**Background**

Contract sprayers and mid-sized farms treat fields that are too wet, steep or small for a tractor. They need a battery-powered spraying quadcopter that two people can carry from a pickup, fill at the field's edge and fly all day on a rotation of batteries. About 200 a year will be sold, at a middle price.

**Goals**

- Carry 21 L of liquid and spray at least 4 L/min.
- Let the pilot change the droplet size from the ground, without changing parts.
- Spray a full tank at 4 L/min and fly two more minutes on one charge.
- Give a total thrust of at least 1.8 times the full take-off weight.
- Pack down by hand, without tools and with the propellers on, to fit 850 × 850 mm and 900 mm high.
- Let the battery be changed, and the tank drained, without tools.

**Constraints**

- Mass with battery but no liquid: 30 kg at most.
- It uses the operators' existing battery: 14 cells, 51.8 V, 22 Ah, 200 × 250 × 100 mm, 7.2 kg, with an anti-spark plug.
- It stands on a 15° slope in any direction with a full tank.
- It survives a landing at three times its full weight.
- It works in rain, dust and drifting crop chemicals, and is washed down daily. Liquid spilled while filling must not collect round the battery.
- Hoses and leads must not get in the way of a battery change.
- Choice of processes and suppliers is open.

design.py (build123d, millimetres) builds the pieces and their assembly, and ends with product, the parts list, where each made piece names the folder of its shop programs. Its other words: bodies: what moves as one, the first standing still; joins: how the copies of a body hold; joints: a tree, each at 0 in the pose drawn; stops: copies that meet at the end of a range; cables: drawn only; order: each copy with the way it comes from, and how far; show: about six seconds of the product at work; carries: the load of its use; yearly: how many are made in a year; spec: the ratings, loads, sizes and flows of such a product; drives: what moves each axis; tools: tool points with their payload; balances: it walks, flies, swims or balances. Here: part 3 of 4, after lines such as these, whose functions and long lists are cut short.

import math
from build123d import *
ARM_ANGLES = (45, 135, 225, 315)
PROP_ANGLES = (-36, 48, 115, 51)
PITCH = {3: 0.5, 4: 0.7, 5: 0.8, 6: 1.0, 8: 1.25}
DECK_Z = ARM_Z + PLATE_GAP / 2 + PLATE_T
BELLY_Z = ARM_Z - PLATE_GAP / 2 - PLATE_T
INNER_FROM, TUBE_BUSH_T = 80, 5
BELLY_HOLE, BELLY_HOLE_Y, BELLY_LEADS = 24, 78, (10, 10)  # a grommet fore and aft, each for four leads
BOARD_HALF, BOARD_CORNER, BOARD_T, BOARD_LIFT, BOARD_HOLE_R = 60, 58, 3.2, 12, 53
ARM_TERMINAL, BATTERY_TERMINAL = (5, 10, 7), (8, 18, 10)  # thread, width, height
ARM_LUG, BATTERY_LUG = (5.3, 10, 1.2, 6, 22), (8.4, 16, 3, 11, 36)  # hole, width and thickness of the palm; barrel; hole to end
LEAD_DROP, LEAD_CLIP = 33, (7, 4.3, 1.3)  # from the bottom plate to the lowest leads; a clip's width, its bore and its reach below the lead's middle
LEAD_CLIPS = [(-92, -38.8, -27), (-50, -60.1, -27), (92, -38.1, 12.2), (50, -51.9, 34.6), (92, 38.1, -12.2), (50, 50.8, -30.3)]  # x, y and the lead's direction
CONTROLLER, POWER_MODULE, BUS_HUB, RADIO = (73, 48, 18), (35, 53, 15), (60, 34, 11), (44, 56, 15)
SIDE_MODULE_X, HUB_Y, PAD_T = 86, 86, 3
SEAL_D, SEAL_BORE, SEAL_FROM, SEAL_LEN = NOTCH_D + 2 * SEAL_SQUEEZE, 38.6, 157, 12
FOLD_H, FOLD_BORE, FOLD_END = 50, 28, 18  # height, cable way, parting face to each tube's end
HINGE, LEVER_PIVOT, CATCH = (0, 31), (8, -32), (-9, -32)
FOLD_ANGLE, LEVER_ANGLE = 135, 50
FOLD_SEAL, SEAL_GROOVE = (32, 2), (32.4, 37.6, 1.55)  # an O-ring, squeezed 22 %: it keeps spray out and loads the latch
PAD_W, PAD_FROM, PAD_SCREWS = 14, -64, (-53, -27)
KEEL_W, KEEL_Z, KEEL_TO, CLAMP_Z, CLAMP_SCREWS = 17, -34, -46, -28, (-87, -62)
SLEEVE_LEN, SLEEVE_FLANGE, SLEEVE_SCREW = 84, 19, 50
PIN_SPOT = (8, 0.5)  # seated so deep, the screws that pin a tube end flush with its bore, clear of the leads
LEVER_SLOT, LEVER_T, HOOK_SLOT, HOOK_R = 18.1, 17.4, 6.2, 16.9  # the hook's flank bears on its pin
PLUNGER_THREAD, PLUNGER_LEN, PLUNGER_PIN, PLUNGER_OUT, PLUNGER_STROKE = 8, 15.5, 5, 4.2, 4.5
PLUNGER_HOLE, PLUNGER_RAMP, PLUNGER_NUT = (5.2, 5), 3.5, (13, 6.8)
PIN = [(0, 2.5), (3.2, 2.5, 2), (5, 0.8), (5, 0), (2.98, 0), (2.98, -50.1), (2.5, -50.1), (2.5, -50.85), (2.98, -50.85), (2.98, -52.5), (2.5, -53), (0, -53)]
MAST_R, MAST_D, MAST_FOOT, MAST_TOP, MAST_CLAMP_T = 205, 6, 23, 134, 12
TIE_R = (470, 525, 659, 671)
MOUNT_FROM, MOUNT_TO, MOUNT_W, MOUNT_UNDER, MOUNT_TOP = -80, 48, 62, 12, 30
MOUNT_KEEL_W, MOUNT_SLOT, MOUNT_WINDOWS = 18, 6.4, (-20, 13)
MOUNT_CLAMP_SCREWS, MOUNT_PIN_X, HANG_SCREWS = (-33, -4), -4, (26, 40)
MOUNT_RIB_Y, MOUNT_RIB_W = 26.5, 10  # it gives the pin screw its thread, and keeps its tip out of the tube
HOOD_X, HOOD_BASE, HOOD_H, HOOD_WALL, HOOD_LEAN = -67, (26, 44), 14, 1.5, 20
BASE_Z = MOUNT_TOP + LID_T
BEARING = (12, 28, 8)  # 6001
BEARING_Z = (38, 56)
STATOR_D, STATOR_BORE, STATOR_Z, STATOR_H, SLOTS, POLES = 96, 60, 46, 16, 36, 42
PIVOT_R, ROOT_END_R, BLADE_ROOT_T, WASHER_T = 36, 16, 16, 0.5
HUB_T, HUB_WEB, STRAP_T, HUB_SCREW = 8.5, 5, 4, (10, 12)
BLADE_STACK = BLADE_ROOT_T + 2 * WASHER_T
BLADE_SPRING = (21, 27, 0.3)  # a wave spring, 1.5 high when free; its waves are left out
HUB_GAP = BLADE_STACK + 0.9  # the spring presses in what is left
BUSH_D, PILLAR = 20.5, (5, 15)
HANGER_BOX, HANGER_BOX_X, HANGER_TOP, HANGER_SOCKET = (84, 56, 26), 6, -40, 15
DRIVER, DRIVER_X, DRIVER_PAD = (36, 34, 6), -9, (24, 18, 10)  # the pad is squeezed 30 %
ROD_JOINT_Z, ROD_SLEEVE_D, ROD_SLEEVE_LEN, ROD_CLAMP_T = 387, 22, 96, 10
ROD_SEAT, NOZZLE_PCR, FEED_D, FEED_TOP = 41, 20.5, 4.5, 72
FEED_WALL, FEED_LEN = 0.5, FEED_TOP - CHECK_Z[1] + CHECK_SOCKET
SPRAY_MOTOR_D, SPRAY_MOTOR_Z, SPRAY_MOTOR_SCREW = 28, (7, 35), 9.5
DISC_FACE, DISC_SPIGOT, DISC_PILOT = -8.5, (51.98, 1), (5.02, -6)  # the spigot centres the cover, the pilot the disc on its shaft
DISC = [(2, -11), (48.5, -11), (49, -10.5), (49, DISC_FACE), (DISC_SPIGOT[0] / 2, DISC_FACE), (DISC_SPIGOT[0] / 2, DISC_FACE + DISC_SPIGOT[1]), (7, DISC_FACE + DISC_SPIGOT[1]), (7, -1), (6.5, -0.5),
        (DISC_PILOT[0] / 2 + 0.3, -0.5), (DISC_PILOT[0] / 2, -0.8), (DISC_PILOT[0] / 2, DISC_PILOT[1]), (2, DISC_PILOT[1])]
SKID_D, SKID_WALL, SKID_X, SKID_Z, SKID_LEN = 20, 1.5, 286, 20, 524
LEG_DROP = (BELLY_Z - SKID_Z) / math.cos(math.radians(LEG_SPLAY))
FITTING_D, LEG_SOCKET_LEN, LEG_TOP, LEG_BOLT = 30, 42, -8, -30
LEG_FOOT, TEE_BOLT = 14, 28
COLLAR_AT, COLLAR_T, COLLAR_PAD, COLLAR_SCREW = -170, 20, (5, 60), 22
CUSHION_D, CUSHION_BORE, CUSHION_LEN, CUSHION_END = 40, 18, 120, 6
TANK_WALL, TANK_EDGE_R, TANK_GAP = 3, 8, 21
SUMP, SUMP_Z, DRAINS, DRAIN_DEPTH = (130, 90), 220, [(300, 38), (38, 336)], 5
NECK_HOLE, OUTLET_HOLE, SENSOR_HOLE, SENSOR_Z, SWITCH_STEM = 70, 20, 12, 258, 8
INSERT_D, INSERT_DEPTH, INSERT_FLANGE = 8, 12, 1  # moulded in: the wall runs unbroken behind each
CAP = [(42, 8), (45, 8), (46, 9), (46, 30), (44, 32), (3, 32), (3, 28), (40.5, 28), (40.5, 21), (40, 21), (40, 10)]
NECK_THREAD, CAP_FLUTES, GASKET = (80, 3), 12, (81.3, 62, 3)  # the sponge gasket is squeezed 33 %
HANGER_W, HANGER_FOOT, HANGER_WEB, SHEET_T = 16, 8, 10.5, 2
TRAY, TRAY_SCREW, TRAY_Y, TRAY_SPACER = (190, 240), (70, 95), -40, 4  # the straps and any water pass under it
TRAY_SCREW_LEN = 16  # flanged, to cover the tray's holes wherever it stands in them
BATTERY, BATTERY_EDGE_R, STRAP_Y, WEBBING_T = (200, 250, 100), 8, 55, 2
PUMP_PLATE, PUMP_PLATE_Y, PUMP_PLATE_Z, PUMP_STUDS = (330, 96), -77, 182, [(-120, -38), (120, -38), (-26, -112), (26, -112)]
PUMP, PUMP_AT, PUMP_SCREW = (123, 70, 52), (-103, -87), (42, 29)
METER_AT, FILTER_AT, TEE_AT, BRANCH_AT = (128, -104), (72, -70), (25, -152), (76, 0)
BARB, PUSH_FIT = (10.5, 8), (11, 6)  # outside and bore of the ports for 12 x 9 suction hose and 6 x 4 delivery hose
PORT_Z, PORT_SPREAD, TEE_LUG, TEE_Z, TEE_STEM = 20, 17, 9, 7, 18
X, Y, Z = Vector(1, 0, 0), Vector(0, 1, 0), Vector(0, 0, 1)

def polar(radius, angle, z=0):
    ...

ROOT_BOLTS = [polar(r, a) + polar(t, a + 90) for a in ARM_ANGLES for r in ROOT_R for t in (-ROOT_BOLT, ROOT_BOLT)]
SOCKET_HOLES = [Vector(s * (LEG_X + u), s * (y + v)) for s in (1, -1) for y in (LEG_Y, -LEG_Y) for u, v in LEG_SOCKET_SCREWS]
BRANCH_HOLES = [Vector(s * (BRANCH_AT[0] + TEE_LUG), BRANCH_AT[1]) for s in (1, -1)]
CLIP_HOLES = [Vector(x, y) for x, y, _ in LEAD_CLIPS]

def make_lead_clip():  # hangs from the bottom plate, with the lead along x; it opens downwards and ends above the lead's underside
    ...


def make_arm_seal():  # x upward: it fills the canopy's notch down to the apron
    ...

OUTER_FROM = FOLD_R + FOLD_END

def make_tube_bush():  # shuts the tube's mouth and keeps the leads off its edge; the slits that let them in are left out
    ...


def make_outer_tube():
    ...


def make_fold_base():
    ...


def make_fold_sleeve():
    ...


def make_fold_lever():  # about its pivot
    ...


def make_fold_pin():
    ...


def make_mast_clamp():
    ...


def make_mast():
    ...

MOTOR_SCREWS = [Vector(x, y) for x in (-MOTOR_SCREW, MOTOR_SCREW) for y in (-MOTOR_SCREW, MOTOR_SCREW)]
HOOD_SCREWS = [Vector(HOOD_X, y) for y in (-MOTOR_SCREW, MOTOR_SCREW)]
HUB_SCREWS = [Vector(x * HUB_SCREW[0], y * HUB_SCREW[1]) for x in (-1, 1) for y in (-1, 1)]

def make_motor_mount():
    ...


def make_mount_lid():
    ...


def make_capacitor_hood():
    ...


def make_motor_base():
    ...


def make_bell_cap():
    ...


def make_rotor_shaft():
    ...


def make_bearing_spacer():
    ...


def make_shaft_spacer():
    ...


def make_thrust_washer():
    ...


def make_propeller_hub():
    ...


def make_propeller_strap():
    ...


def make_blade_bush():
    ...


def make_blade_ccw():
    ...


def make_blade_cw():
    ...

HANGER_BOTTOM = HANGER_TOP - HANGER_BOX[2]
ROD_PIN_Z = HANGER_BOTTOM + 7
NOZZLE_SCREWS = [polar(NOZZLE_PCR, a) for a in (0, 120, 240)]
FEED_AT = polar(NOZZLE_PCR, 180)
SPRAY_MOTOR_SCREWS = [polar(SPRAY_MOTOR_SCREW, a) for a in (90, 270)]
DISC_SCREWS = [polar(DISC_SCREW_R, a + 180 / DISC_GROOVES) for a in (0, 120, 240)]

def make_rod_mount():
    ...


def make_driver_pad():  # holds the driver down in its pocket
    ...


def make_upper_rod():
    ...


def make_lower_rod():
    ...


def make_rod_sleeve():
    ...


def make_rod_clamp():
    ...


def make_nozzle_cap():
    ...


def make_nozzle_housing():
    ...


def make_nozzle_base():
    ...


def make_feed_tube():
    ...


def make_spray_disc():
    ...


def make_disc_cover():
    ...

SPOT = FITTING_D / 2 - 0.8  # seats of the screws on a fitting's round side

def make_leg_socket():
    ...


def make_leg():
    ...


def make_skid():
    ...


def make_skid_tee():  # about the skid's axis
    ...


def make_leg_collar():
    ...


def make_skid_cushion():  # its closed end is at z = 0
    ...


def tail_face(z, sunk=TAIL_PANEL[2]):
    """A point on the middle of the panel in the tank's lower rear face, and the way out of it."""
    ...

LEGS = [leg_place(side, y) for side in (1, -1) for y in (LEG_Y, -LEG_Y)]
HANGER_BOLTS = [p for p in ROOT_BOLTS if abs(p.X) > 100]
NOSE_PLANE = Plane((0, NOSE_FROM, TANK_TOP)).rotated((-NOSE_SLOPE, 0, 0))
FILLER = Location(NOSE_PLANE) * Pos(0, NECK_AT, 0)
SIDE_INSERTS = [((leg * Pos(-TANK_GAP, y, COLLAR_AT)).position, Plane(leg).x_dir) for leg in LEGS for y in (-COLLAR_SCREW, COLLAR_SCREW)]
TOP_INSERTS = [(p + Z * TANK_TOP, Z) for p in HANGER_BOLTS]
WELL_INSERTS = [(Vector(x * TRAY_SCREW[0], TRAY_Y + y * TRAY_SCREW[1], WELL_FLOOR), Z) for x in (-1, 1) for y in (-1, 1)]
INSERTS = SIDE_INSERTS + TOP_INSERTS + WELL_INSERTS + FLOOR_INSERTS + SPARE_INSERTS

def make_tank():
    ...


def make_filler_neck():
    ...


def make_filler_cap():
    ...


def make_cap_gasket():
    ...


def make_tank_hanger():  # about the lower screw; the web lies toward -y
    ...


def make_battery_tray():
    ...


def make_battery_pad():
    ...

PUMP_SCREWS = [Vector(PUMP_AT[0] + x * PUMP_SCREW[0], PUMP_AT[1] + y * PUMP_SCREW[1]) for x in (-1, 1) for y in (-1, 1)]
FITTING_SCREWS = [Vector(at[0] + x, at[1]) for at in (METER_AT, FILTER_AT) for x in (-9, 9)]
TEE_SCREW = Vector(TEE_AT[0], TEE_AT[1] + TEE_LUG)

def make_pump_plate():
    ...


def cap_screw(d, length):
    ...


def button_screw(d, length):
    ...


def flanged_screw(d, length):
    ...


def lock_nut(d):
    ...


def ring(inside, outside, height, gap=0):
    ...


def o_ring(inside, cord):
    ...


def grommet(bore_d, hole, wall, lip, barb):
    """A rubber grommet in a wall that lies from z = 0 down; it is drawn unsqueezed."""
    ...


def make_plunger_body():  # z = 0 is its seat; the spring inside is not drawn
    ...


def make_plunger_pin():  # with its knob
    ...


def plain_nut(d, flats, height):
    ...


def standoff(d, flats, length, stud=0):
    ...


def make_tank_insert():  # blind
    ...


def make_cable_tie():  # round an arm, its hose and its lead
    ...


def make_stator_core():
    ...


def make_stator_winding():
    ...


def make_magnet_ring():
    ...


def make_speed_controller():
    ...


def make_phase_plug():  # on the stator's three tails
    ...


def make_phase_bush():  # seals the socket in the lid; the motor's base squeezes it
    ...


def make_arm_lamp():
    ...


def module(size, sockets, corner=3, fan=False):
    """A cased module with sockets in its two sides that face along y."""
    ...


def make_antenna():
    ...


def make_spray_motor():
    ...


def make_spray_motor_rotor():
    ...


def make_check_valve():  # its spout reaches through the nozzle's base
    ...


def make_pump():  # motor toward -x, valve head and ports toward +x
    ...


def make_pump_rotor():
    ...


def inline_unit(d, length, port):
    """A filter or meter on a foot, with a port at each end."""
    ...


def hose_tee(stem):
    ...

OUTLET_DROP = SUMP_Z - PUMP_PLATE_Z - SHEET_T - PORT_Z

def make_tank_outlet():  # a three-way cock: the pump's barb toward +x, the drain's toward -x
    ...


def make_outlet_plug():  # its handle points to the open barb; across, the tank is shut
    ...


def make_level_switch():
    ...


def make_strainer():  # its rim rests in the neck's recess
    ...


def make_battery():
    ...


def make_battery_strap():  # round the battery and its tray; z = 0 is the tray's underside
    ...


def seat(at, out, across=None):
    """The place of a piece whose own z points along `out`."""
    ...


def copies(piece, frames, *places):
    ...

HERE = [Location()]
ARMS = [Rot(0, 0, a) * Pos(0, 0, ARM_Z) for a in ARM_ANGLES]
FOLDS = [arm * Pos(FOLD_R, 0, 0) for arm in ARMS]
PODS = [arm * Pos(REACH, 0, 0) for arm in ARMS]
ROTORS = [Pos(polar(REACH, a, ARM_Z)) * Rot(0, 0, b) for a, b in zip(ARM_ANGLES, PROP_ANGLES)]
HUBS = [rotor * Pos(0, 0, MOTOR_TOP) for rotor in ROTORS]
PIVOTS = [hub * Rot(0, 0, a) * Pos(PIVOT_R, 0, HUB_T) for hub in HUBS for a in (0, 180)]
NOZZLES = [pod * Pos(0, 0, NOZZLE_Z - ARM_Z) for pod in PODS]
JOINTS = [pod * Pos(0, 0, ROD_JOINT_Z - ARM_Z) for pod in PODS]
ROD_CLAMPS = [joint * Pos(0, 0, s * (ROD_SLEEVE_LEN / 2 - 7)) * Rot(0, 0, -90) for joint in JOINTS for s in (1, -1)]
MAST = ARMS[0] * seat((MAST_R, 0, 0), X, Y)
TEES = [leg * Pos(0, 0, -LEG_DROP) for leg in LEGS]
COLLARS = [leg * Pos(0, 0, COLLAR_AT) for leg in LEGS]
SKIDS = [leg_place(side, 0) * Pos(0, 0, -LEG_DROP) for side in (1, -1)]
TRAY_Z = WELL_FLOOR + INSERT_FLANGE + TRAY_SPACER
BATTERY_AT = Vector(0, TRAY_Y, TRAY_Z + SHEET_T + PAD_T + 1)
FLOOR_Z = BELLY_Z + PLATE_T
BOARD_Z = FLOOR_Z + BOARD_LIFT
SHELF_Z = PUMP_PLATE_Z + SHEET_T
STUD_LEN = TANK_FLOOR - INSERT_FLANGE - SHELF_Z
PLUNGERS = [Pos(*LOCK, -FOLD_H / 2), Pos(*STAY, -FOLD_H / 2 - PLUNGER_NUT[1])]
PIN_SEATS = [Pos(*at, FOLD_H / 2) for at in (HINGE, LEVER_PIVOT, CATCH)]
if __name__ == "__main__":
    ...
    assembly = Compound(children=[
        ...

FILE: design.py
        *copies(make_tube_bush(), ARMS, seat((INNER_FROM, 0, 0), X, Y)),  # Tube bush
        *copies(make_arm_seal(), ARMS, seat((SEAL_FROM, 0, 0), X, Z)),  # Arm seal
        MAST * make_mast_clamp(),  # Mast clamp-1
        MAST * seat((-7, CLAMP_Z, 0), -X) * cap_screw(3, 14),  # Mast screw-1
        ARMS[0] * Pos(MAST_R, 0, MAST_FOOT) * make_mast(),  # Mast-1
        ARMS[0] * Pos(MAST_R, 0, MAST_TOP) * make_antenna(),  # Antenna-1
        *copies(make_fold_base(), FOLDS),  # Fold base
        *copies(o_ring(*FOLD_SEAL), FOLDS, seat(X * (FOLD_SEAL[1] / 2 - SEAL_GROOVE[2]), X)),  # Fold seal
        *copies(button_screw(4, 6), FOLDS, *[Pos(x, 0, FOLD_H / 2 - PIN_SPOT[1]) for x in PAD_SCREWS]),  # Pad screw
        *copies(cap_screw(4, 16), FOLDS, *[seat((x, 1 - KEEL_W / 2, CLAMP_Z), -Y) for x in CLAMP_SCREWS]),  # Fold clamp screw
        *copies(make_fold_sleeve(), FOLDS),  # Fold sleeve
        *copies(button_screw(4, 6), FOLDS, seat((SLEEVE_SCREW, 0, PIN_SPOT[1] - FOLD_H / 2), -Z)),  # Sleeve screw
        *copies(make_fold_lever(), FOLDS, Pos(*LEVER_PIVOT, -LEVER_SLOT / 2)),  # Fold lever
        *copies(ring(6.4, 12, 0.5), FOLDS, Pos(*LEVER_PIVOT, LEVER_T - LEVER_SLOT / 2 + 0.1)),  # Wave washer
        *copies(make_fold_pin(), FOLDS, *PIN_SEATS),  # Fold pin
        *copies(ring(5, 11, 0.7, 4.2), FOLDS, *[pin * Pos(0, 0, PIN[7][1] + 0.02) * Rot(0, 0, math.copysign(90, -pin.position.Y)) for pin in PIN_SEATS]),  # Pin clip
        *copies(make_plunger_body(), FOLDS, *PLUNGERS),  # Plunger body
        *copies(make_plunger_pin(), FOLDS, *PLUNGERS),  # Plunger pin
        *copies(plain_nut(PLUNGER_THREAD, *PLUNGER_NUT), FOLDS, PLUNGERS[1] * Rot(0, 0, 40)),  # Plunger nut
        *copies(make_outer_tube(), ARMS, seat((OUTER_FROM, 0, 0), X, Z)),  # Outer tube
        *copies(make_cable_tie(), ARMS, *[seat((r, 0, 0), X, Y) for r in TIE_R]),  # Cable tie
        *copies(make_motor_mount(), PODS),  # Motor mount
        *copies(cap_screw(4, 16), PODS, *[seat((x, 1 - MOUNT_KEEL_W / 2, CLAMP_Z), -Y) for x in MOUNT_CLAMP_SCREWS]),  # Mount clamp screw
        *copies(button_screw(4, 8), PODS, seat((MOUNT_PIN_X, MOUNT_RIB_Y, 0), Y)),  # Mount pin screw
        *copies(make_speed_controller(), PODS),  # Speed controller
        *copies(make_mount_lid(), PODS, Pos(0, 0, MOUNT_TOP)),  # Mount lid
        *copies(make_phase_bush(), PODS),  # Phase bush
        *copies(make_capacitor_hood(), PODS, Pos(HOOD_X, 0, BASE_Z)),  # Capacitor hood
        *copies(button_screw(3, 10), PODS, *[Pos(p + Z * (BASE_Z + 2)) for p in HOOD_SCREWS]),  # Hood screw
        *copies(make_arm_lamp(), PODS, seat((MOUNT_TO, 0, 0), X, Y)),  # Arm lamp
        *copies(make_motor_base(), PODS),  # Motor base
        *copies(cap_screw(4, 25), PODS, *[seat(p + Z * MOUNT_UNDER, -Z) for p in MOTOR_SCREWS]),  # Motor screw
        *copies(make_stator_core(), PODS),  # Stator core
        *copies(make_stator_winding(), PODS),  # Stator winding
        *copies(make_phase_plug(), PODS),  # Phase plug
        *copies(ring(17.3, *BEARING[1:]), PODS, *[Pos(0, 0, z) for z in BEARING_Z]),  # Bearing outer ring
        *copies(ring(BEARING[0], 17.1, BEARING[2]), PODS, *[Pos(0, 0, z) for z in BEARING_Z]),  # Bearing inner ring
        *copies(make_bearing_spacer(), PODS, Pos(0, 0, BEARING_Z[0] + BEARING[2])),  # Bearing spacer
        *copies(make_shaft_spacer(), PODS, Pos(0, 0, BEARING_Z[0] + BEARING[2])),  # Shaft spacer
        *copies(ring(24.4, 29.4, 1.2, 6), PODS, Pos(0, 0, BEARING_Z[0] - 1.2)),  # Circlip
        *copies(make_rotor_shaft(), ROTORS),  # Rotor shaft
        *copies(make_bell_cap(), ROTORS),  # Bell cap
        *copies(make_magnet_ring(), ROTORS),  # Magnet ring
        *copies(make_thrust_washer(), ROTORS, seat((0, 0, BEARING_Z[0] - 2), Z)),  # Thrust washer
        *copies(button_screw(5, 12), ROTORS, seat((0, 0, BEARING_Z[0] - 2), -Z)),  # Shaft screw
        *copies(make_propeller_hub(), HUBS),  # Propeller hub
        *copies(cap_screw(4, 12), HUBS, *[Pos(p + Z * HUB_WEB) for p in HUB_SCREWS]),  # Hub screw
        *copies(make_propeller_strap(), HUBS, Pos(0, 0, HUB_T + HUB_GAP)),  # Propeller strap
        *copies(make_blade_bush(), PIVOTS),  # Blade bush
        *copies(ring(BUSH_D + 0.2, 2 * ROOT_END_R - 3, WASHER_T), PIVOTS, Location(), Pos(0, 0, BLADE_STACK - WASHER_T)),  # Blade washer
        *copies(ring(*BLADE_SPRING), PIVOTS, Pos(0, 0, (BLADE_STACK + HUB_GAP - BLADE_SPRING[2]) / 2)),  # Blade spring
        *copies(cap_screw(6, 30), PIVOTS, Pos(0, 0, HUB_GAP + STRAP_T)),  # Blade screw
        *copies(make_blade_ccw(), PIVOTS[0:2] + PIVOTS[4:6], Pos(0, 0, BLADE_STACK / 2)),  # Blade CCW
        *copies(make_blade_cw(), PIVOTS[2:4] + PIVOTS[6:8], Pos(0, 0, BLADE_STACK / 2)),  # Blade CW
        *copies(make_rod_mount(), PODS),  # Rod mount
        *copies(cap_screw(4, 20), PODS, *[seat((x, 0, KEEL_Z - 10), -Z) for x in HANG_SCREWS]),  # Rod mount screw
        *copies(cap_screw(4, 12), PODS, seat((0, 10 - HANGER_BOX[1] / 2, ROD_PIN_Z), -Y)),  # Rod pin screw
        *copies(module((DRIVER[0] - 0.4, DRIVER[1] - 0.4, DRIVER[2]), 1, corner=4), PODS, Pos(DRIVER_X, 0, HANGER_TOP - DRIVER[2] - 1)),  # Atomizer driver
        *copies(make_driver_pad(), PODS, Pos(DRIVER_X, 0, HANGER_TOP - 1)),  # Driver pad
        *copies(ring(3.4, 8.8, 3), PODS, Pos(0, 0, HANGER_BOTTOM + HANGER_SOCKET)),  # Rod bush
        *copies(make_upper_rod(), JOINTS, Pos(0, 0, 2)),  # Upper rod
        *copies(make_rod_sleeve(), JOINTS, Pos(0, 0, -ROD_SLEEVE_LEN / 2)),  # Rod sleeve
        *copies(make_rod_clamp(), ROD_CLAMPS),  # Rod clamp
        *copies(cap_screw(3, 12), ROD_CLAMPS, seat((-6, -17.5, 0), -X)),  # Rod clamp screw

        *copies(make_lower_rod(), NOZZLES, Pos(0, 0, ROD_SEAT)),  # Lower rod
        *copies(make_nozzle_cap(), NOZZLES),  # Nozzle cap
        *copies(make_nozzle_housing(), NOZZLES),  # Nozzle housing
        *copies(make_nozzle_base(), NOZZLES),  # Nozzle base
        *copies(cap_screw(3, 30), NOZZLES, *[seat(p + Z * 3.2, -Z) for p in NOZZLE_SCREWS]),  # Nozzle screw
        *copies(make_check_valve(), NOZZLES, Pos(FEED_AT)),  # Check valve
        *copies(make_feed_tube(), NOZZLES, Pos(FEED_AT + Z * (FEED_TOP - FEED_LEN))),  # Feed tube
        *copies(make_spray_motor(), NOZZLES),  # Spray motor
        *copies(make_spray_motor_rotor(), NOZZLES),  # Spray motor rotor
        *copies(cap_screw(3, 8), NOZZLES, *[seat(p + Z * 3.2, -Z) for p in SPRAY_MOTOR_SCREWS]),  # Spray motor screw
        *copies(ring(5, 10, 4), NOZZLES),  # Shaft seal
        *copies(make_spray_disc(), NOZZLES),  # Spray disc
        *copies(make_disc_cover(), NOZZLES),  # Disc cover
        *copies(button_screw(3, 6), NOZZLES, *[seat(p + Z * DISC[0][1], -Z) for p in DISC_SCREWS]),  # Disc screw
        *copies(lock_nut(4), NOZZLES, seat(Z * DISC[0][1], -Z)),  # Disc nut
        *copies(make_leg_socket(), LEGS),  # Leg socket
        *copies(cap_screw(4, 60), HERE, *[Pos(p + Z * DECK_Z) for p in SOCKET_HOLES]),  # Socket screw
        *copies(make_leg(), TEES, Pos(0, 0, LEG_FOOT)),  # Leg
        *copies(button_screw(4, 35), HERE, *[seat((leg * Pos(0, 0, z)).position - Y * SPOT, -Y) for z in (LEG_BOLT, TEE_BOLT - LEG_DROP) for leg in LEGS]),  # Leg bolt
        *copies(lock_nut(4), HERE, *[seat((leg * Pos(0, 0, z)).position + Y * SPOT, Y) for z in (LEG_BOLT, TEE_BOLT - LEG_DROP) for leg in LEGS]),  # Leg nut
        *copies(make_leg_collar(), COLLARS),  # Leg collar
        *copies(cap_screw(4, 16), COLLARS, seat((18.5, -7.5, 0), -Y)),  # Collar screw
        *copies(make_skid_tee(), TEES),  # Skid tee
        *copies(button_screw(4, 8), TEES, seat(X * SPOT, X)),  # Skid screw
        *copies(make_skid(), SKIDS, seat(Y * -SKID_LEN / 2, Y, X)),  # Skid
        *copies(make_skid_cushion(), SKIDS, *[seat(way * (SKID_LEN / 2 + CUSHION_END), -way) for way in (Y, -Y)]),  # Skid cushion
        Location() * make_tank(),  # Tank-1
        *copies(make_tank_insert(), HERE, *[seat(*insert) for insert in INSERTS]),  # Tank insert
        *copies(button_screw(5, 12), HERE, *[seat(at + out * (INSERT_FLANGE + COLLAR_PAD[0]), out) for at, out in SIDE_INSERTS]),  # Tank side screw
        *copies(make_tank_hanger(), HERE, *[Pos(at + Z * INSERT_FLANGE) * Rot(0, 0, 180 * (at.Y < 0)) for at, _ in TOP_INSERTS]),  # Tank hanger
        *copies(button_screw(5, 10), HERE, *[Pos(at + Z * (INSERT_FLANGE + SHEET_T)) for at, _ in TOP_INSERTS]),  # Hanger screw
        FILLER * make_filler_neck(),  # Filler neck-1
        FILLER * make_strainer(),  # Strainer-1
        FILLER * make_filler_cap(),  # Filler cap-1
        FILLER * Pos(0, 0, CAP[6][1] - GASKET[2]) * make_cap_gasket(),  # Cap gasket-1
        FILLER * Pos(0, 0, CAP[5][1]) * grommet(2, 2 * CAP[5][0], CAP[5][1] - CAP[6][1], 3, 1),  # Vent valve-1
        Pos(0, 0, SUMP_Z) * make_tank_outlet(),  # Tank outlet-1
        Pos(0, 0, SUMP_Z) * make_outlet_plug(),  # Outlet plug-1
        seat(*tail_face(SENSOR_Z), X) * grommet(SWITCH_STEM - 0.6, SENSOR_HOLE, TANK_WALL, 1.5, 0.5),  # Switch seal-1
        seat(*tail_face(SENSOR_Z), X) * Pos(0, 0, 1.5) * make_level_switch(),  # Level switch-1
        Pos(0, TRAY_Y, TRAY_Z) * make_battery_tray(),  # Battery tray-1
        *copies(ring(5.3, 12, TRAY_SPACER), HERE, *[Pos(at + Z * INSERT_FLANGE) for at, _ in WELL_INSERTS]),  # Tray spacer
        *copies(flanged_screw(5, TRAY_SCREW_LEN), HERE, *[Pos(at.X, at.Y, TRAY_Z + SHEET_T) for at, _ in WELL_INSERTS]),  # Tray screw
        *copies(make_battery_pad(), HERE, *[Pos(0, TRAY_Y + y, TRAY_Z + SHEET_T) for y in (-104, 0, 104)]),  # Battery pad
        Pos(BATTERY_AT) * make_battery(),  # Battery-1
        *copies(make_battery_strap(), HERE, *[Pos(0, TRAY_Y + y, TRAY_Z) for y in (-STRAP_Y, STRAP_Y)]),  # Battery strap
        *copies(standoff(5, 9, STUD_LEN, 8), HERE, *[Pos(x, y, SHELF_Z) for x, y in PUMP_STUDS]),  # Pump stud
        Pos(0, 0, PUMP_PLATE_Z) * make_pump_plate(),  # Pump plate-1
        *copies(button_screw(5, 10), HERE, *[seat((x, y, PUMP_PLATE_Z), -Z) for x, y in PUMP_STUDS]),  # Stud screw
        Pos(*PUMP_AT, SHELF_Z) * make_pump(),  # Pump-1
        Pos(*PUMP_AT, SHELF_Z) * make_pump_rotor(),  # Pump rotor-1
        *copies(button_screw(4, 10), HERE, *[seat(p + Z * PUMP_PLATE_Z, -Z) for p in PUMP_SCREWS]),  # Pump screw
        Pos(*METER_AT, SHELF_Z) * inline_unit(30, 30, PUSH_FIT),  # Flow meter-1
        Pos(*FILTER_AT, SHELF_Z) * inline_unit(30, 46, BARB),  # Filter-1
        Pos(*TEE_AT, SHELF_Z) * hose_tee(Z),  # Hose tee-1
        *copies(hose_tee(-Y), HERE, *[seat((side * BRANCH_AT[0], BRANCH_AT[1], BELLY_Z), -Z, Y * side) for side in (1, -1)]),  # Branch tee
        *copies(button_screw(3, 8), HERE, *[seat(p + Z * PUMP_PLATE_Z, -Z) for p in (*FITTING_SCREWS, TEE_SCREW)]),  # Fitting screw
        *copies(button_screw(3, 8), HERE, *[Pos(p + Z * FLOOR_Z) for p in BRANCH_HOLES]),  # Branch screw
        *copies(make_lead_clip(), HERE, *[Pos(x, y, BELLY_Z) * Rot(0, 0, a) for x, y, a in LEAD_CLIPS]),  # Lead clip
        *copies(button_screw(3, 8), HERE, *[Pos(p + Z * FLOOR_Z) for p in CLIP_HOLES]),  # Clip screw
    ])

# ---- The product
BLACK, SILVER, RED, GOLD, STEEL = "#17181a anodised", "#d4d6da anodised", "#c8101e plastic", "#d0a648 anodised", "stainless steel"
ALU, SHEET_ALU = "aluminium 6061-T6", "aluminium 5052-H32"
CAP_THREAD = dict(d=NECK_THREAD[0], pitch=NECK_THREAD[1])


def made(material, finish, *names, **more):
    return {name: {"folder": name.lower().replace(" ", "_"), "material": material, "finish": finish, **more} for name in names}


def bought(what, *names, **more):
    return {name: {"bought": what, **more} for name in names}


def fastener(what, *names, finish=STEEL):  # every screw that has no lock nut goes in with thread locker
    return bought(what, *names, material="stainless steel 304", finish=finish)


def thread(male, d, start, way, length):
    return {"male": male, "d": d, "pitch": PITCH[d], "from": list(Vector(start)), "to": list(Vector(start) + way * length)}


def unit(name, what, grams, finish="black plastic", **more):
    return bought(what, name, grams=grams, finish=finish, **more)


PIECES = {
    **made(ALU, BLACK, "Bottom plate", "Top plate"),
    **made(ALU, BLACK, "Canopy post", "Leg block", "Inner tube", "Outer tube", "Mast clamp", "Fold base", "Fold sleeve", "Fold lever", "Upper rod", "Lower rod", "Rod clamp",
           "Nozzle cap", "Nozzle base", "Leg socket", "Leg", "Leg collar", "Skid tee", "Skid"),
    **made(ALU, SILVER, "Motor base", "Bell cap", "Bearing spacer"),
    **made(ALU, "#e08a1e anodised", "Nozzle housing"),
    **made(ALU, GOLD, "Spray disc", "Disc cover"),
    **made("aluminium 6063-T6", SILVER, "Motor mount"),
    **made("aluminium 6063-T6", BLACK, "Root clamp"),
    **made("aluminium 7075-T6", BLACK, "Propeller hub", "Propeller strap", "Blade bush", "Mast"),
    **made(SHEET_ALU, SILVER, "Mount lid"),
    **made(SHEET_ALU, BLACK, "Controller deck", "Tank hanger", "Battery tray", "Pump plate"),
    **made("stainless steel 420", STEEL, "Fold pin"),
    **made("stainless steel 303", STEEL, "Rotor shaft", "Shaft spacer", "Thrust washer"),
    **made("stainless steel 316", "blackened steel", "Feed tube"),
    **made("ASA", RED, "Canopy", "Apron"),
    **made("ASA", "#d4d6da plastic", "Capacitor hood"),
    **made("PA6-GF30", "#292b30 plastic", "Blade CCW", "Blade CW"),
    **made("acetal (POM)", "black plastic", "Rod mount", "Lead clip"),
    **made("HDPE", "#e6e9f4 plastic", "Tank"),
    **made("HDPE", "#e6e9f4 plastic", "Filler neck", threads=[{"male": True, **CAP_THREAD, "from": [0, 0, 9], "to": [0, 0, 26]}]),
    **made("HDPE", "#e6e9f4 plastic", "Filler cap", threads=[{"male": False, **CAP_THREAD, "from": [0, 0, 8], "to": [0, 0, 21]}]),
    **made("rubber EPDM", "black rubber", "Arm seal", "Tube bush", "Rod sleeve"),
    **made("foam", "black rubber", "Skid cushion", "Battery pad", "Controller pad", "Driver pad", "Side seal", "Cap gasket"),
    **made("FR4", "black plastic", "Power board"),
    **fastener("ISO4762 M3x8", "Spray motor screw"), **fastener("ISO4762 M3x12", "Rod clamp screw"), **fastener("ISO4762 M3x14", "Mast screw"), **fastener("ISO4762 M3x30", "Nozzle screw"),
    **fastener("ISO4762 M4x12", "Hub screw", "Rod pin screw"), **fastener("ISO4762 M4x16", "Fold clamp screw", "Mount clamp screw", "Collar screw"),
    **fastener("ISO4762 M4x20", "Rod mount screw"), **fastener("ISO4762 M4x25", "Motor screw"), **fastener("ISO4762 M4x60", "Root bolt", "Socket screw"),
    **fastener("ISO7380 M3x6", "Disc screw"), **fastener("ISO7380 M3x8", "Board screw", "Fitting screw", "Deck screw", "Branch screw", "Clip screw"), **fastener("ISO7380 M3x10", "Canopy screw", "Apron screw", "Hood screw", finish="blackened steel"),
    **fastener("ISO7380 M4x6", "Pad screw", "Sleeve screw"), **fastener("ISO7380 M4x8", "Mount pin screw", "Skid screw"), **fastener("ISO7380 M4x10", "Post screw", "Pump screw"),
    **fastener("ISO7380 M5x6", "Arm lug screw"), **fastener("ISO7380 M8x10", "Battery lug screw"), **fastener("ISO7380 M4x35", "Leg bolt"),
    **fastener("ISO7380 M5x10", "Hanger screw", "Stud screw"), **fastener("ISO7380 M5x12", "Shaft screw", "Tank side screw"), **fastener("ISO4762 M6x30", "Blade screw"),
    **fastener("ISO10511 M3", "Apron nut"), **fastener("CLINCH M3", "Deck nut"), **fastener("ISO2338 4x8", "Root dowel"), **fastener("ISO10511 M4", "Root nut", "Leg nut", "Disc nut"),
    **fastener("ISO4032 M8", "Plunger nut"), **fastener("DIN137 M6", "Wave washer"), **fastener("DIN6799 5", "Pin clip"),
    **bought("BEARING 6001", "Bearing outer ring", "Bearing inner ring"), **bought("ORING 32x2", "Fold seal", material="rubber EPDM", finish="black rubber"),
    **unit("Circlip", "circlip DIN 472 28 x 1.2", 1.8, "blackened steel", material="spring steel", flexible=True),
    **unit("Blade washer", "PTFE washer 20.7 x 29 x 0.5", 0.4, material="PTFE"),
    **unit("Blade spring", "wave spring washer 21 x 27 x 0.3, free height 1.5, 60 N at 0.9", 0.6, STEEL, material="stainless spring steel 301", flexible=True),
    **unit("Plunger body", "spring index plunger M8, 5 mm pin, 5 to 15 N, stainless", 6, STEEL, material="stainless steel 303", threads=[thread(True, PLUNGER_THREAD, (0, 0, 0), Z, PLUNGER_LEN)]),
    **unit("Plunger pin", "spring index plunger M8, 5 mm pin, 5 to 15 N, stainless", 4, "blackened steel", material="stainless steel 420"),
    **unit("Canopy washer", "rubber washer 3 x 7 x 1", 0.1, "black rubber", material="rubber EPDM"),
    **unit("Lead grommet", "split strain-relief grommet for two 11 mm leads in a 36 mm hole", 7, "black rubber", material="rubber EPDM"),
    **unit("Belly grommet", "split strain-relief grommet for four 4 mm leads in a 24 mm hole", 3, "black rubber", material="rubber EPDM"),
    **unit("Battery terminal", "solder-in power terminal M8, 350 A, 700 A for 10 s", 21, "tin", material="brass C360", threads=[thread(False, 8, Z * BATTERY_TERMINAL[2], -Z, BATTERY_TERMINAL[2] - 1)]),
    **unit("Arm terminal", "press-fit power terminal M5, 16 pins, 160 A", 5.5, "tin", material="brass C360", threads=[thread(False, 5, Z * ARM_TERMINAL[2], -Z, ARM_TERMINAL[2] - 1)]),
    **unit("Battery lug", "crimp ring lug M8 for 25 mm2, tinned", 14, "tin", material="copper"),
    **unit("Arm lug", "crimp ring lug M5 for 6 mm2, tinned", 3, "tin", material="copper"),
    **unit("Switch seal", "sealing grommet for a 12 mm hole", 0.6, "black rubber", material="rubber EPDM"),
    **unit("Phase bush", "rubber seal of a three-pole motor socket, 24 x 9", 0.3, "black rubber", material="rubber EPDM"),
    **unit("Phase plug", "three-pole motor plug, 5.5 mm bullets, 120 A", 12),
    **unit("Rod bush", "rubber sealing bush for a 4 mm lead in an 8 mm hole", 0.2, "black rubber", material="rubber EPDM"),
    **unit("Shaft seal", "rotary shaft seal 5 x 10 x 4 FKM", 0.6, "black rubber", material="rubber FKM"),
    **unit("Cable tie", "cable tie 4 x 200", 1, material="PA6", flexible=True),
    **unit("Battery strap", "hook-and-loop strap 25 x 2 x 700", 18, "black rubber", material="fabric"),
    **unit("Board standoff", "hexagon standoff M3 x 12, aluminium", 0.8, BLACK, material=ALU, threads=[thread(False, 3, (0, 0, 0), Z, BOARD_LIFT)]),
    **unit("Pump stud", "hexagon standoff M5 x 55, male-female, aluminium", 10, BLACK, material=ALU, threads=[thread(False, 5, (0, 0, 0), Z, 12), thread(True, 5, Z * STUD_LEN, Z, 8)]),
    **unit("Tank insert", "blind mould-in insert M5, hexagonal with a neck, stainless", 3.5, STEEL, material="stainless steel 316", threads=[thread(False, 5, Z * INSERT_FLANGE, -Z, 11)]),
    **unit("Stator core", "wound stator 9616, 36 slots, for a 100 rpm/V brushless motor, 52 V 120 A", 290, "dark grey paint"),
    **unit("Stator winding", "wound stator 9616, 36 slots, for a 100 rpm/V brushless motor, 52 V 120 A", 200, "copper"),
    **unit("Magnet ring", "frameless motor rotor, 104 x 26, 42 magnets", 165, "blackened steel"),
    **unit("Speed controller", "potted FOC speed controller, 14S, 120 A", 110),
    **unit("Arm lamp", "LED arm lamp 5 V 2 W, IP67", 22, "#ececec plastic"),
    **unit("Atomizer driver", "potted brushless motor driver, 14S, 3 A", 14),
    **unit("Spray motor", "brushless motor 28 x 28, 48 V 60 W, sealed bearings", 60, "blackened steel", threads=[thread(False, 3, p + Z * SPRAY_MOTOR_Z[0], Z, 5.5) for p in SPRAY_MOTOR_SCREWS]),
    **unit("Spray motor rotor", "brushless motor 28 x 28, 48 V 60 W, sealed bearings", 24, STEEL, threads=[thread(True, 4, Z * -17, Z, 17 + DISC_PILOT[1])]),
    **unit("Pump", "brushless motor with diaphragm pump head, 14S 60 W, 5 L/min, IP67", 330, threads=[thread(False, 4, p - Vector(*PUMP_AT), Z, 8) for p in PUMP_SCREWS]),
    **unit("Pump rotor", "brushless motor with diaphragm pump head, 14S 60 W, 5 L/min, IP67", 58, STEEL),
    **unit("Flow meter", "pulse flow meter 0.2 to 6 L/min, 5 V", 45, threads=[thread(False, 3, X * x, Z, 7.5) for x in (-9, 9)]),
    **unit("Check valve", "anti-drip valve cartridge 6.5 x 20, opens at 0.3 bar, 1.4 mm metering orifice, FKM seal for a 4.5 mm tube", 2),
    **unit("Filter", "in-line filter, 50 mesh, 10 mm barbs", 40, threads=[thread(False, 3, X * x, Z, 7.5) for x in (-9, 9)]),
    **unit("Hose tee", "push-fit tee for 6 mm hose", 8, threads=[thread(False, 3, Y * TEE_LUG, Z, 8)]),
    **unit("Branch tee", "flat push-fit tee for 6 mm hose", 8, threads=[thread(False, 3, Y * TEE_LUG, Z, 8)]),
    **unit("Tank outlet", "weld-in tank outlet with a three-way cock (pump, shut, drain), 10 mm barbs", 12, material="HDPE"),
    **unit("Outlet plug", "weld-in tank outlet with a three-way cock (pump, shut, drain), 10 mm barbs", 4, material="PP"),
    **unit("Tray screw", "flanged button head screw M5 x 16, ISO 7380-2, stainless", 3.7, STEEL, material="stainless steel 304", threads=[thread(True, 5, (0, 0, 0), -Z, TRAY_SCREW_LEN)]),
    **unit("Tray spacer", "spacer 5.3 x 12 x 4, PA6", 0.4, material="PA6"),
    **unit("Level switch", "push-in liquid level switch, 5 V", 14),
    **unit("Strainer", "filler strainer basket 62 mm", 14, "white plastic", material="PP"),
    **unit("Vent valve", "push-in tank vent valve 6 mm", 1, "black rubber", material="rubber EPDM"),
    **unit("Battery", "smart lithium battery 14S 51.8 V 22 Ah, with protection, thermistor and anti-spark plug", 7200, "#141416 plastic"),
    **unit("Flight controller", "agricultural flight controller with gyros and barometer, 5 V", 90, "dark grey paint"),
    **unit("Power module", "power module, 14S in, 5 V 5 A out", 45),
    **unit("Radio", "control and telemetry radio with fan, 5 V", 70),
    **unit("Bus hub", "CAN hub, 12 ports, 5 V", 35),
    **unit("Antenna", "satellite receiver and compass puck, 5 V", 45, "white plastic"),
}

# Copies on each arm, where there is more than one
PER_ARM = {"Root clamp": 2, "Root dowel": 2, "Pad screw": 2, "Fold clamp screw": 2, "Fold pin": 3, "Pin clip": 3, "Plunger body": 2, "Plunger pin": 2, "Cable tie": 4, "Mount clamp screw": 2, "Hood screw": 2, "Motor screw": 4, "Bearing outer ring": 2, "Bearing inner ring": 2,
           "Hub screw": 4, "Blade bush": 2, "Blade washer": 4, "Blade spring": 2, "Blade screw": 2, "Rod mount screw": 2, "Rod clamp": 2, "Rod clamp screw": 2, "Nozzle screw": 3, "Spray motor screw": 2, "Disc screw": 3}
FOUR = (1, 2, 3, 4)


def of(k, *names):
    """Those pieces' copies on arm k."""
    return [f"{name}-{(k - 1) * PER_ARM.get(name, 1) + i + 1}" for name in names for i in range(PER_ARM.get(name, 1))]


def some(name, first, last):
    return [f"{name}-{i}" for i in range(first, last + 1)]


def blades(k):
    return some("Blade CCW" if k % 2 else "Blade CW", 1 + 2 * (k > 2), 2 + 2 * (k > 2))


def point(frame, at=(0, 0, 0)):
    return list((frame * Pos(*at)).position)


def put(names, way=None, travel=60, **more):
    return {"put": [names] if isinstance(names, str) else names, **({"from": list(way), "travel": travel} if way else {}), **more}


def group(name, *steps):
    return {"group": name, "steps": list(steps)}


BODIES, JOINS, AXES, STOPS, DRIVES = {"frame": ["Bottom plate-1"]}, [], [], [], []
UP = [0, 0, 1]
for k, fold, pod, nozzle in zip(FOUR, FOLDS, PODS, NOZZLES):
    pins, clips, cases, plungers = of(k, "Fold pin"), of(k, "Pin clip"), of(k, "Plunger body"), of(k, "Plunger pin")
    BODIES[f"arm {k}"] = [pins[1], clips[1], cases[1], *of(k, "Plunger nut", "Phase plug", "Check valve", "Fold sleeve", "Sleeve screw", "Wave washer", "Outer tube", "Cable tie", "Motor mount", "Mount clamp screw", "Mount pin screw", "Speed controller", "Mount lid", "Phase bush", "Capacitor hood",
                          "Hood screw", "Arm lamp", "Motor base", "Motor screw", "Stator core", "Stator winding", "Bearing outer ring", "Bearing spacer", "Circlip", "Rod mount", "Rod mount screw", "Rod pin screw",
                          "Atomizer driver", "Driver pad", "Rod bush", "Upper rod", "Rod sleeve", "Rod clamp", "Rod clamp screw", "Lower rod", "Nozzle cap", "Nozzle housing", "Nozzle base", "Nozzle screw", "Feed tube", "Spray motor",
                          "Spray motor screw", "Shaft seal")]
    BODIES[f"lever {k}"] = of(k, "Fold lever")
    BODIES[f"rotor {k}"] = of(k, "Rotor shaft", "Bearing inner ring", "Shaft spacer", "Bell cap", "Magnet ring", "Thrust washer", "Shaft screw", "Propeller hub", "Hub screw", "Propeller strap", "Blade bush", "Blade washer", "Blade spring", "Blade screw")
    BODIES[f"disc {k}"] = of(k, "Spray motor rotor", "Spray disc", "Disc cover", "Disc screw", "Disc nut")
    JOINS += [[*of(k, a, b), how] for a, b, how in [
        ("Inner tube", "Fold base", "clamp"), ("Fold seal", "Fold base", "press"), ("Arm seal", "Inner tube", "press"), ("Tube bush", "Inner tube", "press"), ("Outer tube", "Fold sleeve", "glue"), ("Motor mount", "Outer tube", "clamp"), ("Speed controller", "Motor mount", "glue"),
        ("Phase bush", "Mount lid", "press"), ("Arm lamp", "Motor mount", "glue"), ("Stator core", "Motor base", "glue"), ("Phase plug", "Motor base", "glue"), ("Rotor shaft", "Bell cap", "press"), ("Magnet ring", "Bell cap", "glue"),
        ("Driver pad", "Atomizer driver", "glue"), ("Rod bush", "Rod mount", "press"), ("Rod sleeve", "Upper rod", "press"), ("Rod sleeve", "Lower rod", "press"), ("Lower rod", "Nozzle cap", "glue"), ("Feed tube", "Nozzle cap", "glue"), ("Shaft seal", "Nozzle base", "press")]]
    JOINS += [[a, *of(k, b), how] for name, b, how in [("Root clamp", "Inner tube", "clamp"), ("Rod clamp", "Rod sleeve", "clamp"), ("Bearing inner ring", "Rotor shaft", "press"), ("Cable tie", "Outer tube", "tie")] for a in of(k, name)]
    AXES += [{"name": f"fold {k}", "type": "hinge", "on": "frame", "moves": f"arm {k}", "at": point(fold, (*HINGE, 0)), "axis": UP, "range": [0, FOLD_ANGLE], "holds_by": [f"Fold lever-{k}", pins[2]]},
             {"name": f"lever {k}", "type": "hinge", "on": f"arm {k}", "moves": f"lever {k}", "at": point(fold, (*LEVER_PIVOT, 0)), "axis": UP, "range": [0, LEVER_ANGLE], "holds_by": [plungers[0], f"Fold lever-{k}"],
              "after": {f"lock {k}": PLUNGER_STROKE}},
             {"name": f"rotor {k}", "type": "hinge", "on": f"arm {k}", "moves": f"rotor {k}", "at": point(pod, (0, 0, STATOR_Z)), "axis": UP},
             {"name": f"disc {k}", "type": "hinge", "on": f"arm {k}", "moves": f"disc {k}", "at": point(nozzle, (0, 0, SPRAY_MOTOR_Z[0])), "axis": UP}]
    for name, on, place, case, pin in zip((f"lock {k}", f"stay {k}"), ("frame", f"arm {k}"), PLUNGERS, cases, plungers):
        BODIES[name] = [pin]
        AXES.append({"name": name, "type": "slide", "on": on, "moves": name, "at": point(fold * place), "axis": [0, 0, -1], "range": [0, PLUNGER_STROKE], "holds_by": [case, pin]})
        STOPS += [{"joint": name, "at": at, "between": [pin, case]} for at in (0, PLUNGER_STROKE)]
    for i, (copy, letter) in enumerate(zip(blades(k), "ab")):
        BODIES[f"blade {k}{letter}"] = [copy]
        AXES.append({"name": f"blade {k}{letter}", "type": "hinge", "on": f"rotor {k}", "moves": f"blade {k}{letter}", "at": point(PIVOTS[2 * k - 2 + i]), "axis": UP, "range": [-90, 90], "holds_by": [of(k, "Blade washer")[2 * i + 1], copy]})
    STOPS += [{"joint": f"fold {k}", "at": at, "between": of(k, "Fold sleeve", "Fold base")} for at in (0, FOLD_ANGLE)]
    STOPS += [{"joint": f"lever {k}", "at": 0, "between": [f"Fold lever-{k}", pins[2]]}, {"joint": f"lever {k}", "at": LEVER_ANGLE, "between": of(k, "Fold lever", "Fold sleeve")}]
    DRIVES += [{"joint": f"rotor {k}", "by": of(k, "Stator core", "Magnet ring"), "rated": 6, "peak": 11.5, "speed": 23400, "brake": False},
               {"joint": f"disc {k}", "by": of(k, "Spray motor", "Spray motor rotor"), "rated": 0.05, "peak": 0.1, "speed": 51000, "brake": False}]


def pulled(name, by=PLUNGER_STROKE):
    return {f"{name} {k}": by for k in FOUR}


def stowed(k):
    """Arm k unlatched, with its hub across the arm and both blades folded inward."""
    return {f"lever {k}": LEVER_ANGLE, f"rotor {k}": (ARM_ANGLES[k - 1] + 90 - PROP_ANGLES[k - 1]) % 360, f"blade {k}a": 84, f"blade {k}b": -84}


for axis in AXES:  # the arms fold together, each into the room that the next one leaves
    if axis["name"].startswith("fold"):
        k = int(axis["name"][-1])
        axis["after"] = {**pulled("lock"), **pulled("stay"), **{name: value for arm in FOUR for name, value in stowed(arm).items()}, f"fold {(k + 2) % 4 + 1}": 90, f"fold {(k + 1) % 4 + 1}": 125, f"fold {k % 4 + 1}": 132.5}
BODIES["pump shaft"] = ["Pump rotor-1"]
BODIES["cock"] = ["Outlet plug-1"]
STOPS += [{"joint": "cock", "at": at, "between": ["Outlet plug-1", "Tank outlet-1"]} for at in (0, 180)]
BODIES["cap"] = ["Filler cap-1", "Cap gasket-1", "Vent valve-1"]
AXES += [{"name": "pump", "type": "hinge", "on": "frame", "moves": "pump shaft", "at": [*PUMP_AT, SHELF_Z + PUMP[2] / 2], "axis": [1, 0, 0]},
         {"name": "cock", "type": "hinge", "on": "frame", "moves": "cock", "at": [0, 0, SUMP_Z - OUTLET_DROP], "axis": UP, "range": [0, 180], "holds_by": ["Tank outlet-1", "Outlet plug-1"]},
         {"name": "cap", "type": "screw", "on": "frame", "moves": "cap", "at": point(FILLER), "axis": list(NOSE_PLANE.z_dir), "pitch": NECK_THREAD[1], "range": [0, 2280], "comes_out": True}]
DRIVES.append({"joint": "pump", "by": ["Pump-1", "Pump rotor-1"], "rated": 0.19, "peak": 0.4, "speed": 18000, "brake": False})
JOINS += [[f"Leg collar-{k}", f"Leg-{k}", "clamp"] for k in FOUR] + [[f"Skid cushion-{k}", f"Skid-{(k + 1) // 2}", "press"] for k in FOUR]
JOINS += [[a, "Top plate-1", "glue"] for a in ("Power module-1", "Radio-1", "Bus hub-1")]  # by foam tape, which is not drawn
JOINS += [[f"Root dowel-{i}", f"Root clamp-{i}", "press"] for i in range(1, 9)] + [[a, "Top plate-1", "press"] for a in some("Deck nut", 1, 4)]
JOINS += [[a, "Power board-1", "solder"] for a in some("Battery terminal", 1, 2)] + [[a, "Power board-1", "press"] for a in some("Arm terminal", 1, 8)]
JOINS += [[f"{name}-{i}", "Bottom plate-1", how] for name, how in (("Belly grommet", "press"), ("Side seal", "glue")) for i in (1, 2)]
JOINS += [["Controller pad-1", "Controller deck-1", "glue"]] + [[a, "Battery tray-1", "glue"] for a in some("Battery pad", 1, 3)]
JOINS += [[a, b, "tie"] for a in some("Battery strap", 1, 2) for b in ("Battery-1", "Battery tray-1")]  # closed by hook and loop
JOINS += [["Flight controller-1", "Controller pad-1", "glue"], ["Mast clamp-1", "Inner tube-1", "clamp"], ["Mast-1", "Mast clamp-1", "glue"], ["Antenna-1", "Mast-1", "glue"], ["Filler neck-1", "Tank-1", "weld"],
          ["Tank outlet-1", "Tank-1", "weld"], ["Switch seal-1", "Tank-1", "press"], ["Level switch-1", "Switch seal-1", "press"], ["Lead grommet-1", "Bottom plate-1", "press"], ["Strainer-1", "Filler neck-1", "rests"], ["Vent valve-1", "Filler cap-1", "press"],
          ["Cap gasket-1", "Filler cap-1", "press"]]


def inner_arm_steps(k):
    out, left = polar(1, ARM_ANGLES[k - 1]), polar(1, ARM_ANGLES[k - 1] + 90)
    mast = [put("Mast clamp-1", out, 110), put("Mast screw-1", -left, 25)] * (k == 1)
    return [group(f"inner arm {k}", put(of(k, "Inner tube")), put(of(k, "Tube bush"), -out, 15), put(of(k, "Arm seal"), out, 150), *mast, put(of(k, "Fold base"), out, 90), put(of(k, "Pad screw"), Z, 20), put(of(k, "Fold clamp screw"), -left, 30),
                  put(of(k, "Fold seal"), out, 15)),
            *[group(f"{half} clamp {k}", put(clamp), put(pin, way, 15)) for half, way, clamp, pin in zip(("lower", "upper"), (-Z, Z), of(k, "Root clamp"), of(k, "Root dowel"))],
            put(f"@lower clamp {k}", Z), put(f"@inner arm {k}", Z, 80), put(f"@upper clamp {k}", Z)]


def outer_arm_steps(k):
    out, left = polar(1, ARM_ANGLES[k - 1]), polar(1, ARM_ANGLES[k - 1] + 90)
    outer, inner, pins, clips = of(k, "Bearing outer ring"), of(k, "Bearing inner ring"), of(k, "Fold pin"), of(k, "Pin clip")
    cases, plungers = of(k, "Plunger body"), of(k, "Plunger pin")
    return [
        group(f"bell {k}", put(of(k, "Bell cap")), put(of(k, "Rotor shaft"), Z), put(of(k, "Magnet ring"), -Z, 45)),
        group(f"motor {k}", put(of(k, "Motor base")), put([outer[1], inner[1]], -Z, 45), put(of(k, "Bearing spacer", "Shaft spacer"), -Z, 35), put([outer[0], inner[0]], -Z, 25), put(of(k, "Circlip"), -Z, 15),
              put(of(k, "Phase plug"), Z, 25), put(of(k, "Stator core", "Stator winding"), Z, 35), put(f"@bell {k}", Z, 45), put(of(k, "Thrust washer"), -Z, 15), put(of(k, "Shaft screw"), -Z, 25)),
        group(f"outer arm {k}", put(of(k, "Fold sleeve")), put(of(k, "Outer tube"), out, 80), put(of(k, "Sleeve screw"), -Z, 20), put(of(k, "Motor mount"), out, 120), put(of(k, "Mount pin screw"), left, 20),
              put(of(k, "Mount clamp screw"), -left, 40), put(of(k, "Speed controller"), Z, 25), put(of(k, "Mount lid"), Z, 25), put(of(k, "Phase bush"), Z, 10),
              put(of(k, "Capacitor hood"), Z, 25), put(of(k, "Hood screw"), Z, 25), put(f"@motor {k}", Z, 30), put(of(k, "Motor screw"), -Z, 40), put(of(k, "Arm lamp"), out, 20)),
        put(f"@outer arm {k}", out, 40), put(pins[0], Z), put(clips[0], left, 12), put(of(k, "Fold lever"), -left, 40), put(of(k, "Wave washer"), -left, 25), put(pins[1:], Z), put(clips[1:], -left, 12),
        put([cases[0], plungers[0]], -Z, 25), group(f"stay {k}", put([cases[1], plungers[1]]), put(of(k, "Plunger nut"), Z, 25)), put(f"@stay {k}", -Z, 25),
        group(f"spray disc {k}", put(of(k, "Spray disc")), put(of(k, "Disc cover"), Z, 20), put(of(k, "Disc screw"), -Z, 15)),
        group(f"atomizer {k}", put(of(k, "Nozzle base")), put(of(k, "Spray motor", "Spray motor rotor"), Z, 35), put(of(k, "Spray motor screw"), -Z, 30), put(of(k, "Shaft seal"), -Z, 25), put(of(k, "Nozzle housing"), Z, 40), put(of(k, "Check valve"), Z, 35),
              put(of(k, "Nozzle cap"), Z, 25), put(of(k, "Nozzle screw"), -Z, 45), put(of(k, "Feed tube"), Z, 70), put(f"@spray disc {k}", -Z, 25), put(of(k, "Disc nut"), -Z, 15), put(of(k, "Lower rod"), Z, 40),
              put(of(k, "Rod sleeve"), Z), put(of(k, "Rod clamp")[1], Z, 110), put(of(k, "Rod clamp")[0], Z, 25), put(of(k, "Upper rod"), Z), put(of(k, "Rod clamp screw"), left, 25)),
        group(f"rod mount {k}", put(of(k, "Rod mount")), put(of(k, "Rod bush"), Z, 15), put(of(k, "Atomizer driver"), Z, 20), put(of(k, "Driver pad"), Z, 15)),
        put(f"@rod mount {k}", -Z, 30), put(of(k, "Rod mount screw"), -Z, 50), put(f"@atomizer {k}", -Z, 25), put(of(k, "Rod pin screw"), -left, 30), put(of(k, "Cable tie"), in_place="tied")]


def propeller_steps(k):
    washers = of(k, "Blade washer")
    return [put(of(k, "Propeller hub"), Z, 20), put(of(k, "Hub screw"), Z, 35), put(washers[0::2], Z, 20), put(of(k, "Blade bush"), Z, 20), put(blades(k), Z, 30), put(washers[1::2], Z, 15),
            put(of(k, "Blade spring"), Z, 15), put(of(k, "Propeller strap"), Z, 15), put(of(k, "Blade screw"), Z, 35)]


def leg_steps(side):
    legs, axes = (2 * side - 1, 2 * side), Plane(LEGS[2 * side - 1])
    down, both = -axes.z_dir, lambda name, skip=0: [f"{name}-{k + skip}" for k in legs]
    return [put(both("Leg"), down, 50), put(both("Leg collar"), down, 450), put(both("Collar screw"), -axes.y_dir, 25),
            group(f"skid {side}", put(f"Skid-{side}"), put(f"Skid tee-{legs[0]}", axes.y_dir, 240), put(f"Skid tee-{legs[1]}", -axes.y_dir, 240), put(both("Skid screw"), axes.x_dir, 20),
                  put(f"Skid cushion-{legs[0]}", axes.y_dir, 125), put(f"Skid cushion-{legs[1]}", -axes.y_dir, 125)),
            put(f"@skid {side}", down, 85), put(both("Leg bolt") + both("Leg bolt", 4), -Y, 40), put(both("Leg nut") + both("Leg nut", 4), Y, 12)]


ORDER = [
    put("Bottom plate-1"), put(["Lead grommet-1", *some("Belly grommet", 1, 2), *some("Side seal", 1, 2)], Z, 15),
    put(some("Canopy post", 1, 2) + some("Board standoff", 1, 4), Z, 20), put(some("Post screw", 1, 2) + some("Board screw", 1, 4), -Z, 20), put(some("Branch tee", 1, 2) + some("Lead clip", 1, 6), -Z, 20), put(some("Branch screw", 1, 2) + some("Clip screw", 1, 6), Z, 20),
    put(some("Apron", 1, 2), -Z, 25), put(some("Apron screw", 1, 4), -Z, 25), put(some("Apron nut", 1, 4), Z, 12),
    *[step for k in FOUR for step in inner_arm_steps(k)],
    put(some("Leg block", 1, 4), Z), group("top plate", put("Top plate-1"), put(some("Deck nut", 1, 4), -Z, 10)), put("@top plate", Z, 30), put(some("Post screw", 3, 4), Z, 20),
    put(some("Root bolt", 1, 16), Z, 70), put(some("Leg socket", 1, 4), -Z, 20), put(some("Socket screw", 1, 12), Z, 70),
    put([f"Root nut-{i + 1}" for i, p in enumerate(ROOT_BOLTS) if p not in HANGER_BOLTS], -Z, 170),
    group("pump shelf", put("Pump plate-1"), put(["Pump-1", "Pump rotor-1"], Z, 20), put(["Flow meter-1", "Filter-1", "Hose tee-1"], Z, 20), put(some("Pump screw", 1, 4) + some("Fitting screw", 1, 5), -Z, 20)),
    group("tank", put(["Tank-1", *some("Tank insert", 1, len(INSERTS))]),  # it leaves its mould with the inserts shut in
          put("Filler neck-1", NOSE_PLANE.z_dir, 20), put("Strainer-1", NOSE_PLANE.z_dir), put(["Tank outlet-1", "Outlet plug-1"], -Z, 15),
          *[put(name, tail_face(SENSOR_Z)[1], 40) for name in ("Switch seal-1", "Level switch-1")], put(some("Tray spacer", 1, 4), Z), put("Battery tray-1", Z), put(some("Tray screw", 1, 4) + some("Battery pad", 1, 3), Z),
          put(some("Pump stud", 1, 4), -Z, 20), put("@pump shelf", -Z, 70), put(some("Stud screw", 1, 4), -Z, 20), put(some("Tank hanger", 1, 4), Z, 20), put(some("Hanger screw", 1, 4), Z, 20)),
    put("@tank", -Z, 80), *[put(f"Root nut-{i + 1}", path=[[0, 0, -20], [0, math.copysign(90, p.Y), 0]]) for i, p in enumerate(ROOT_BOLTS) if p in HANGER_BOLTS],
    *leg_steps(1), *leg_steps(2), put(some("Tank side screw", 1, 4), SIDE_INSERTS[0][1], 25), put(some("Tank side screw", 5, 8), SIDE_INSERTS[-1][1], 25),
    *[step for k in FOUR for step in outer_arm_steps(k)],
    group("power board", put("Power board-1"), put(some("Battery terminal", 1, 2) + some("Arm terminal", 1, 8), Z, 10)), put("@power board", Z), put(some("Board screw", 5, 8), Z, 40),
    put(some("Battery lug", 1, 2) + some("Arm lug", 1, 8), Z, 30), put(some("Battery lug screw", 1, 2) + some("Arm lug screw", 1, 8), Z, 40), put("Controller deck-1", Z, 20), put(some("Deck screw", 1, 4), Z, 20),
    put(["Controller pad-1", "Power module-1", "Radio-1", "Bus hub-1"], Z, 25), put("Flight controller-1", Z, 25), put("Canopy-1", Z, 110),
    *[put(f"Canopy {name}-{k}", way, 20) for k, way in ((1, Y), (2, -Y)) for name in ("washer", "screw")],
    put("Mast-1", Z, 25), put("Antenna-1", Z, 20),
    *[step for k in FOUR for step in propeller_steps(k)],
    group("filler cap", put("Filler cap-1"), put("Cap gasket-1", -NOSE_PLANE.z_dir, 25), put("Vent valve-1", NOSE_PLANE.z_dir, 12)), put("@filler cap", NOSE_PLANE.z_dir, 25),
    put("Battery-1", path=[[0, 0, 40], [0, -320, 0]]), put(some("Battery strap", 1, 2), in_place="tied"),  # they lie open under the tray until the battery is in
]


def bent(d, *corners):
    """A run of straights through corners, with bends of three diameters' radius: (point, direction) at each end of each bend."""
    corners = [Vector(corner) for corner in corners]
    ways = [(b - a).normalized() for a, b in zip(corners, corners[1:])]
    stops = [(corners[0], ways[0])]
    for corner, before, after in zip(corners[1:], ways, ways[1:]):
        lead = 3.05 * d * math.tan(math.radians(before.get_angle(after)) / 2)
        stops += [(corner - before * lead, before), (corner + after * lead, after)]
    return [*stops, (corners[-1], ways[-1])]


def cable(d, finish, *stretches):
    """A cable through stretches of (body, frame, points); it runs smoothly from point to point, or as a point's direction says."""
    rows = [(body, frame, *(at if len(at) == 2 else (at, None))) for body, frame, points in stretches for at in points]
    spots = [Vector(*point(frame, at)) for _, frame, at, _ in rows]
    steps = [b - a for a, b in zip(spots, spots[1:])]
    smooth = [steps[0], *[a.normalized() * b.length + b.normalized() * a.length for a, b in zip(steps, steps[1:])], steps[-1]]
    ways = [free if way is None else Vector(*point(frame, way)) - frame.position for (_, frame, _, way), free in zip(rows, smooth)]
    return {"d": d, "finish": finish, "through": [[row[0], list(at), list(way.normalized())] for row, at, way in zip(rows, spots, ways)]}


def fixed(d, finish, *points):
    return cable(d, finish, ("frame", Location(), points))


HOSE, LEAD, PLUS = "#e4e2dc plastic", "black rubber", "red rubber"
PORT, SOCKET_Z, HUB_SOCKET_Z, MODULE_Z = SHELF_Z + PORT_Z, DECK_Z + SHEET_T + PAD_T + CONTROLLER[2] / 2, DECK_Z + BUS_HUB[2] / 2, DECK_Z + RADIO[2] / 2
LUG_Z = BOARD_Z + BOARD_T + BATTERY_TERMINAL[2] + BATTERY_LUG[3] / 2 + 0.1

OUTLET_Z, BAY_Z, UNDER_Z, BRANCH_Z = 634, 648, BELLY_Z - LEAD_DROP, BELLY_Z - TEE_Z  # the board's sockets; runs in the bay; the lowest run over the battery's way out; the flat tees
GROMMET_X, GROMMET_NEAR, GROMMET_FAR = BELLY_LEADS[0] / 2, BELLY_HOLE_Y - BELLY_LEADS[1] / 2, BELLY_HOLE_Y + BELLY_LEADS[1] / 2
COIL_R, COIL_PITCH = 12, 80
PUMP_END = Vector(PUMP_AT[0] - PUMP[0] / 2, PUMP_AT[1], SHELF_Z + PUMP[2] / 2)
TO_PUMP = [(-19, -22, BAY_Z), (-19, -66, 641), (-GROMMET_X, -GROMMET_FAR, 641), (-GROMMET_X, -GROMMET_FAR, UNDER_Z), (-125, -22, UNDER_Z), (-165, -22, 480), (-191, -22, 378), (-184, -40, 270),
           PUMP_END - X * 26, PUMP_END]
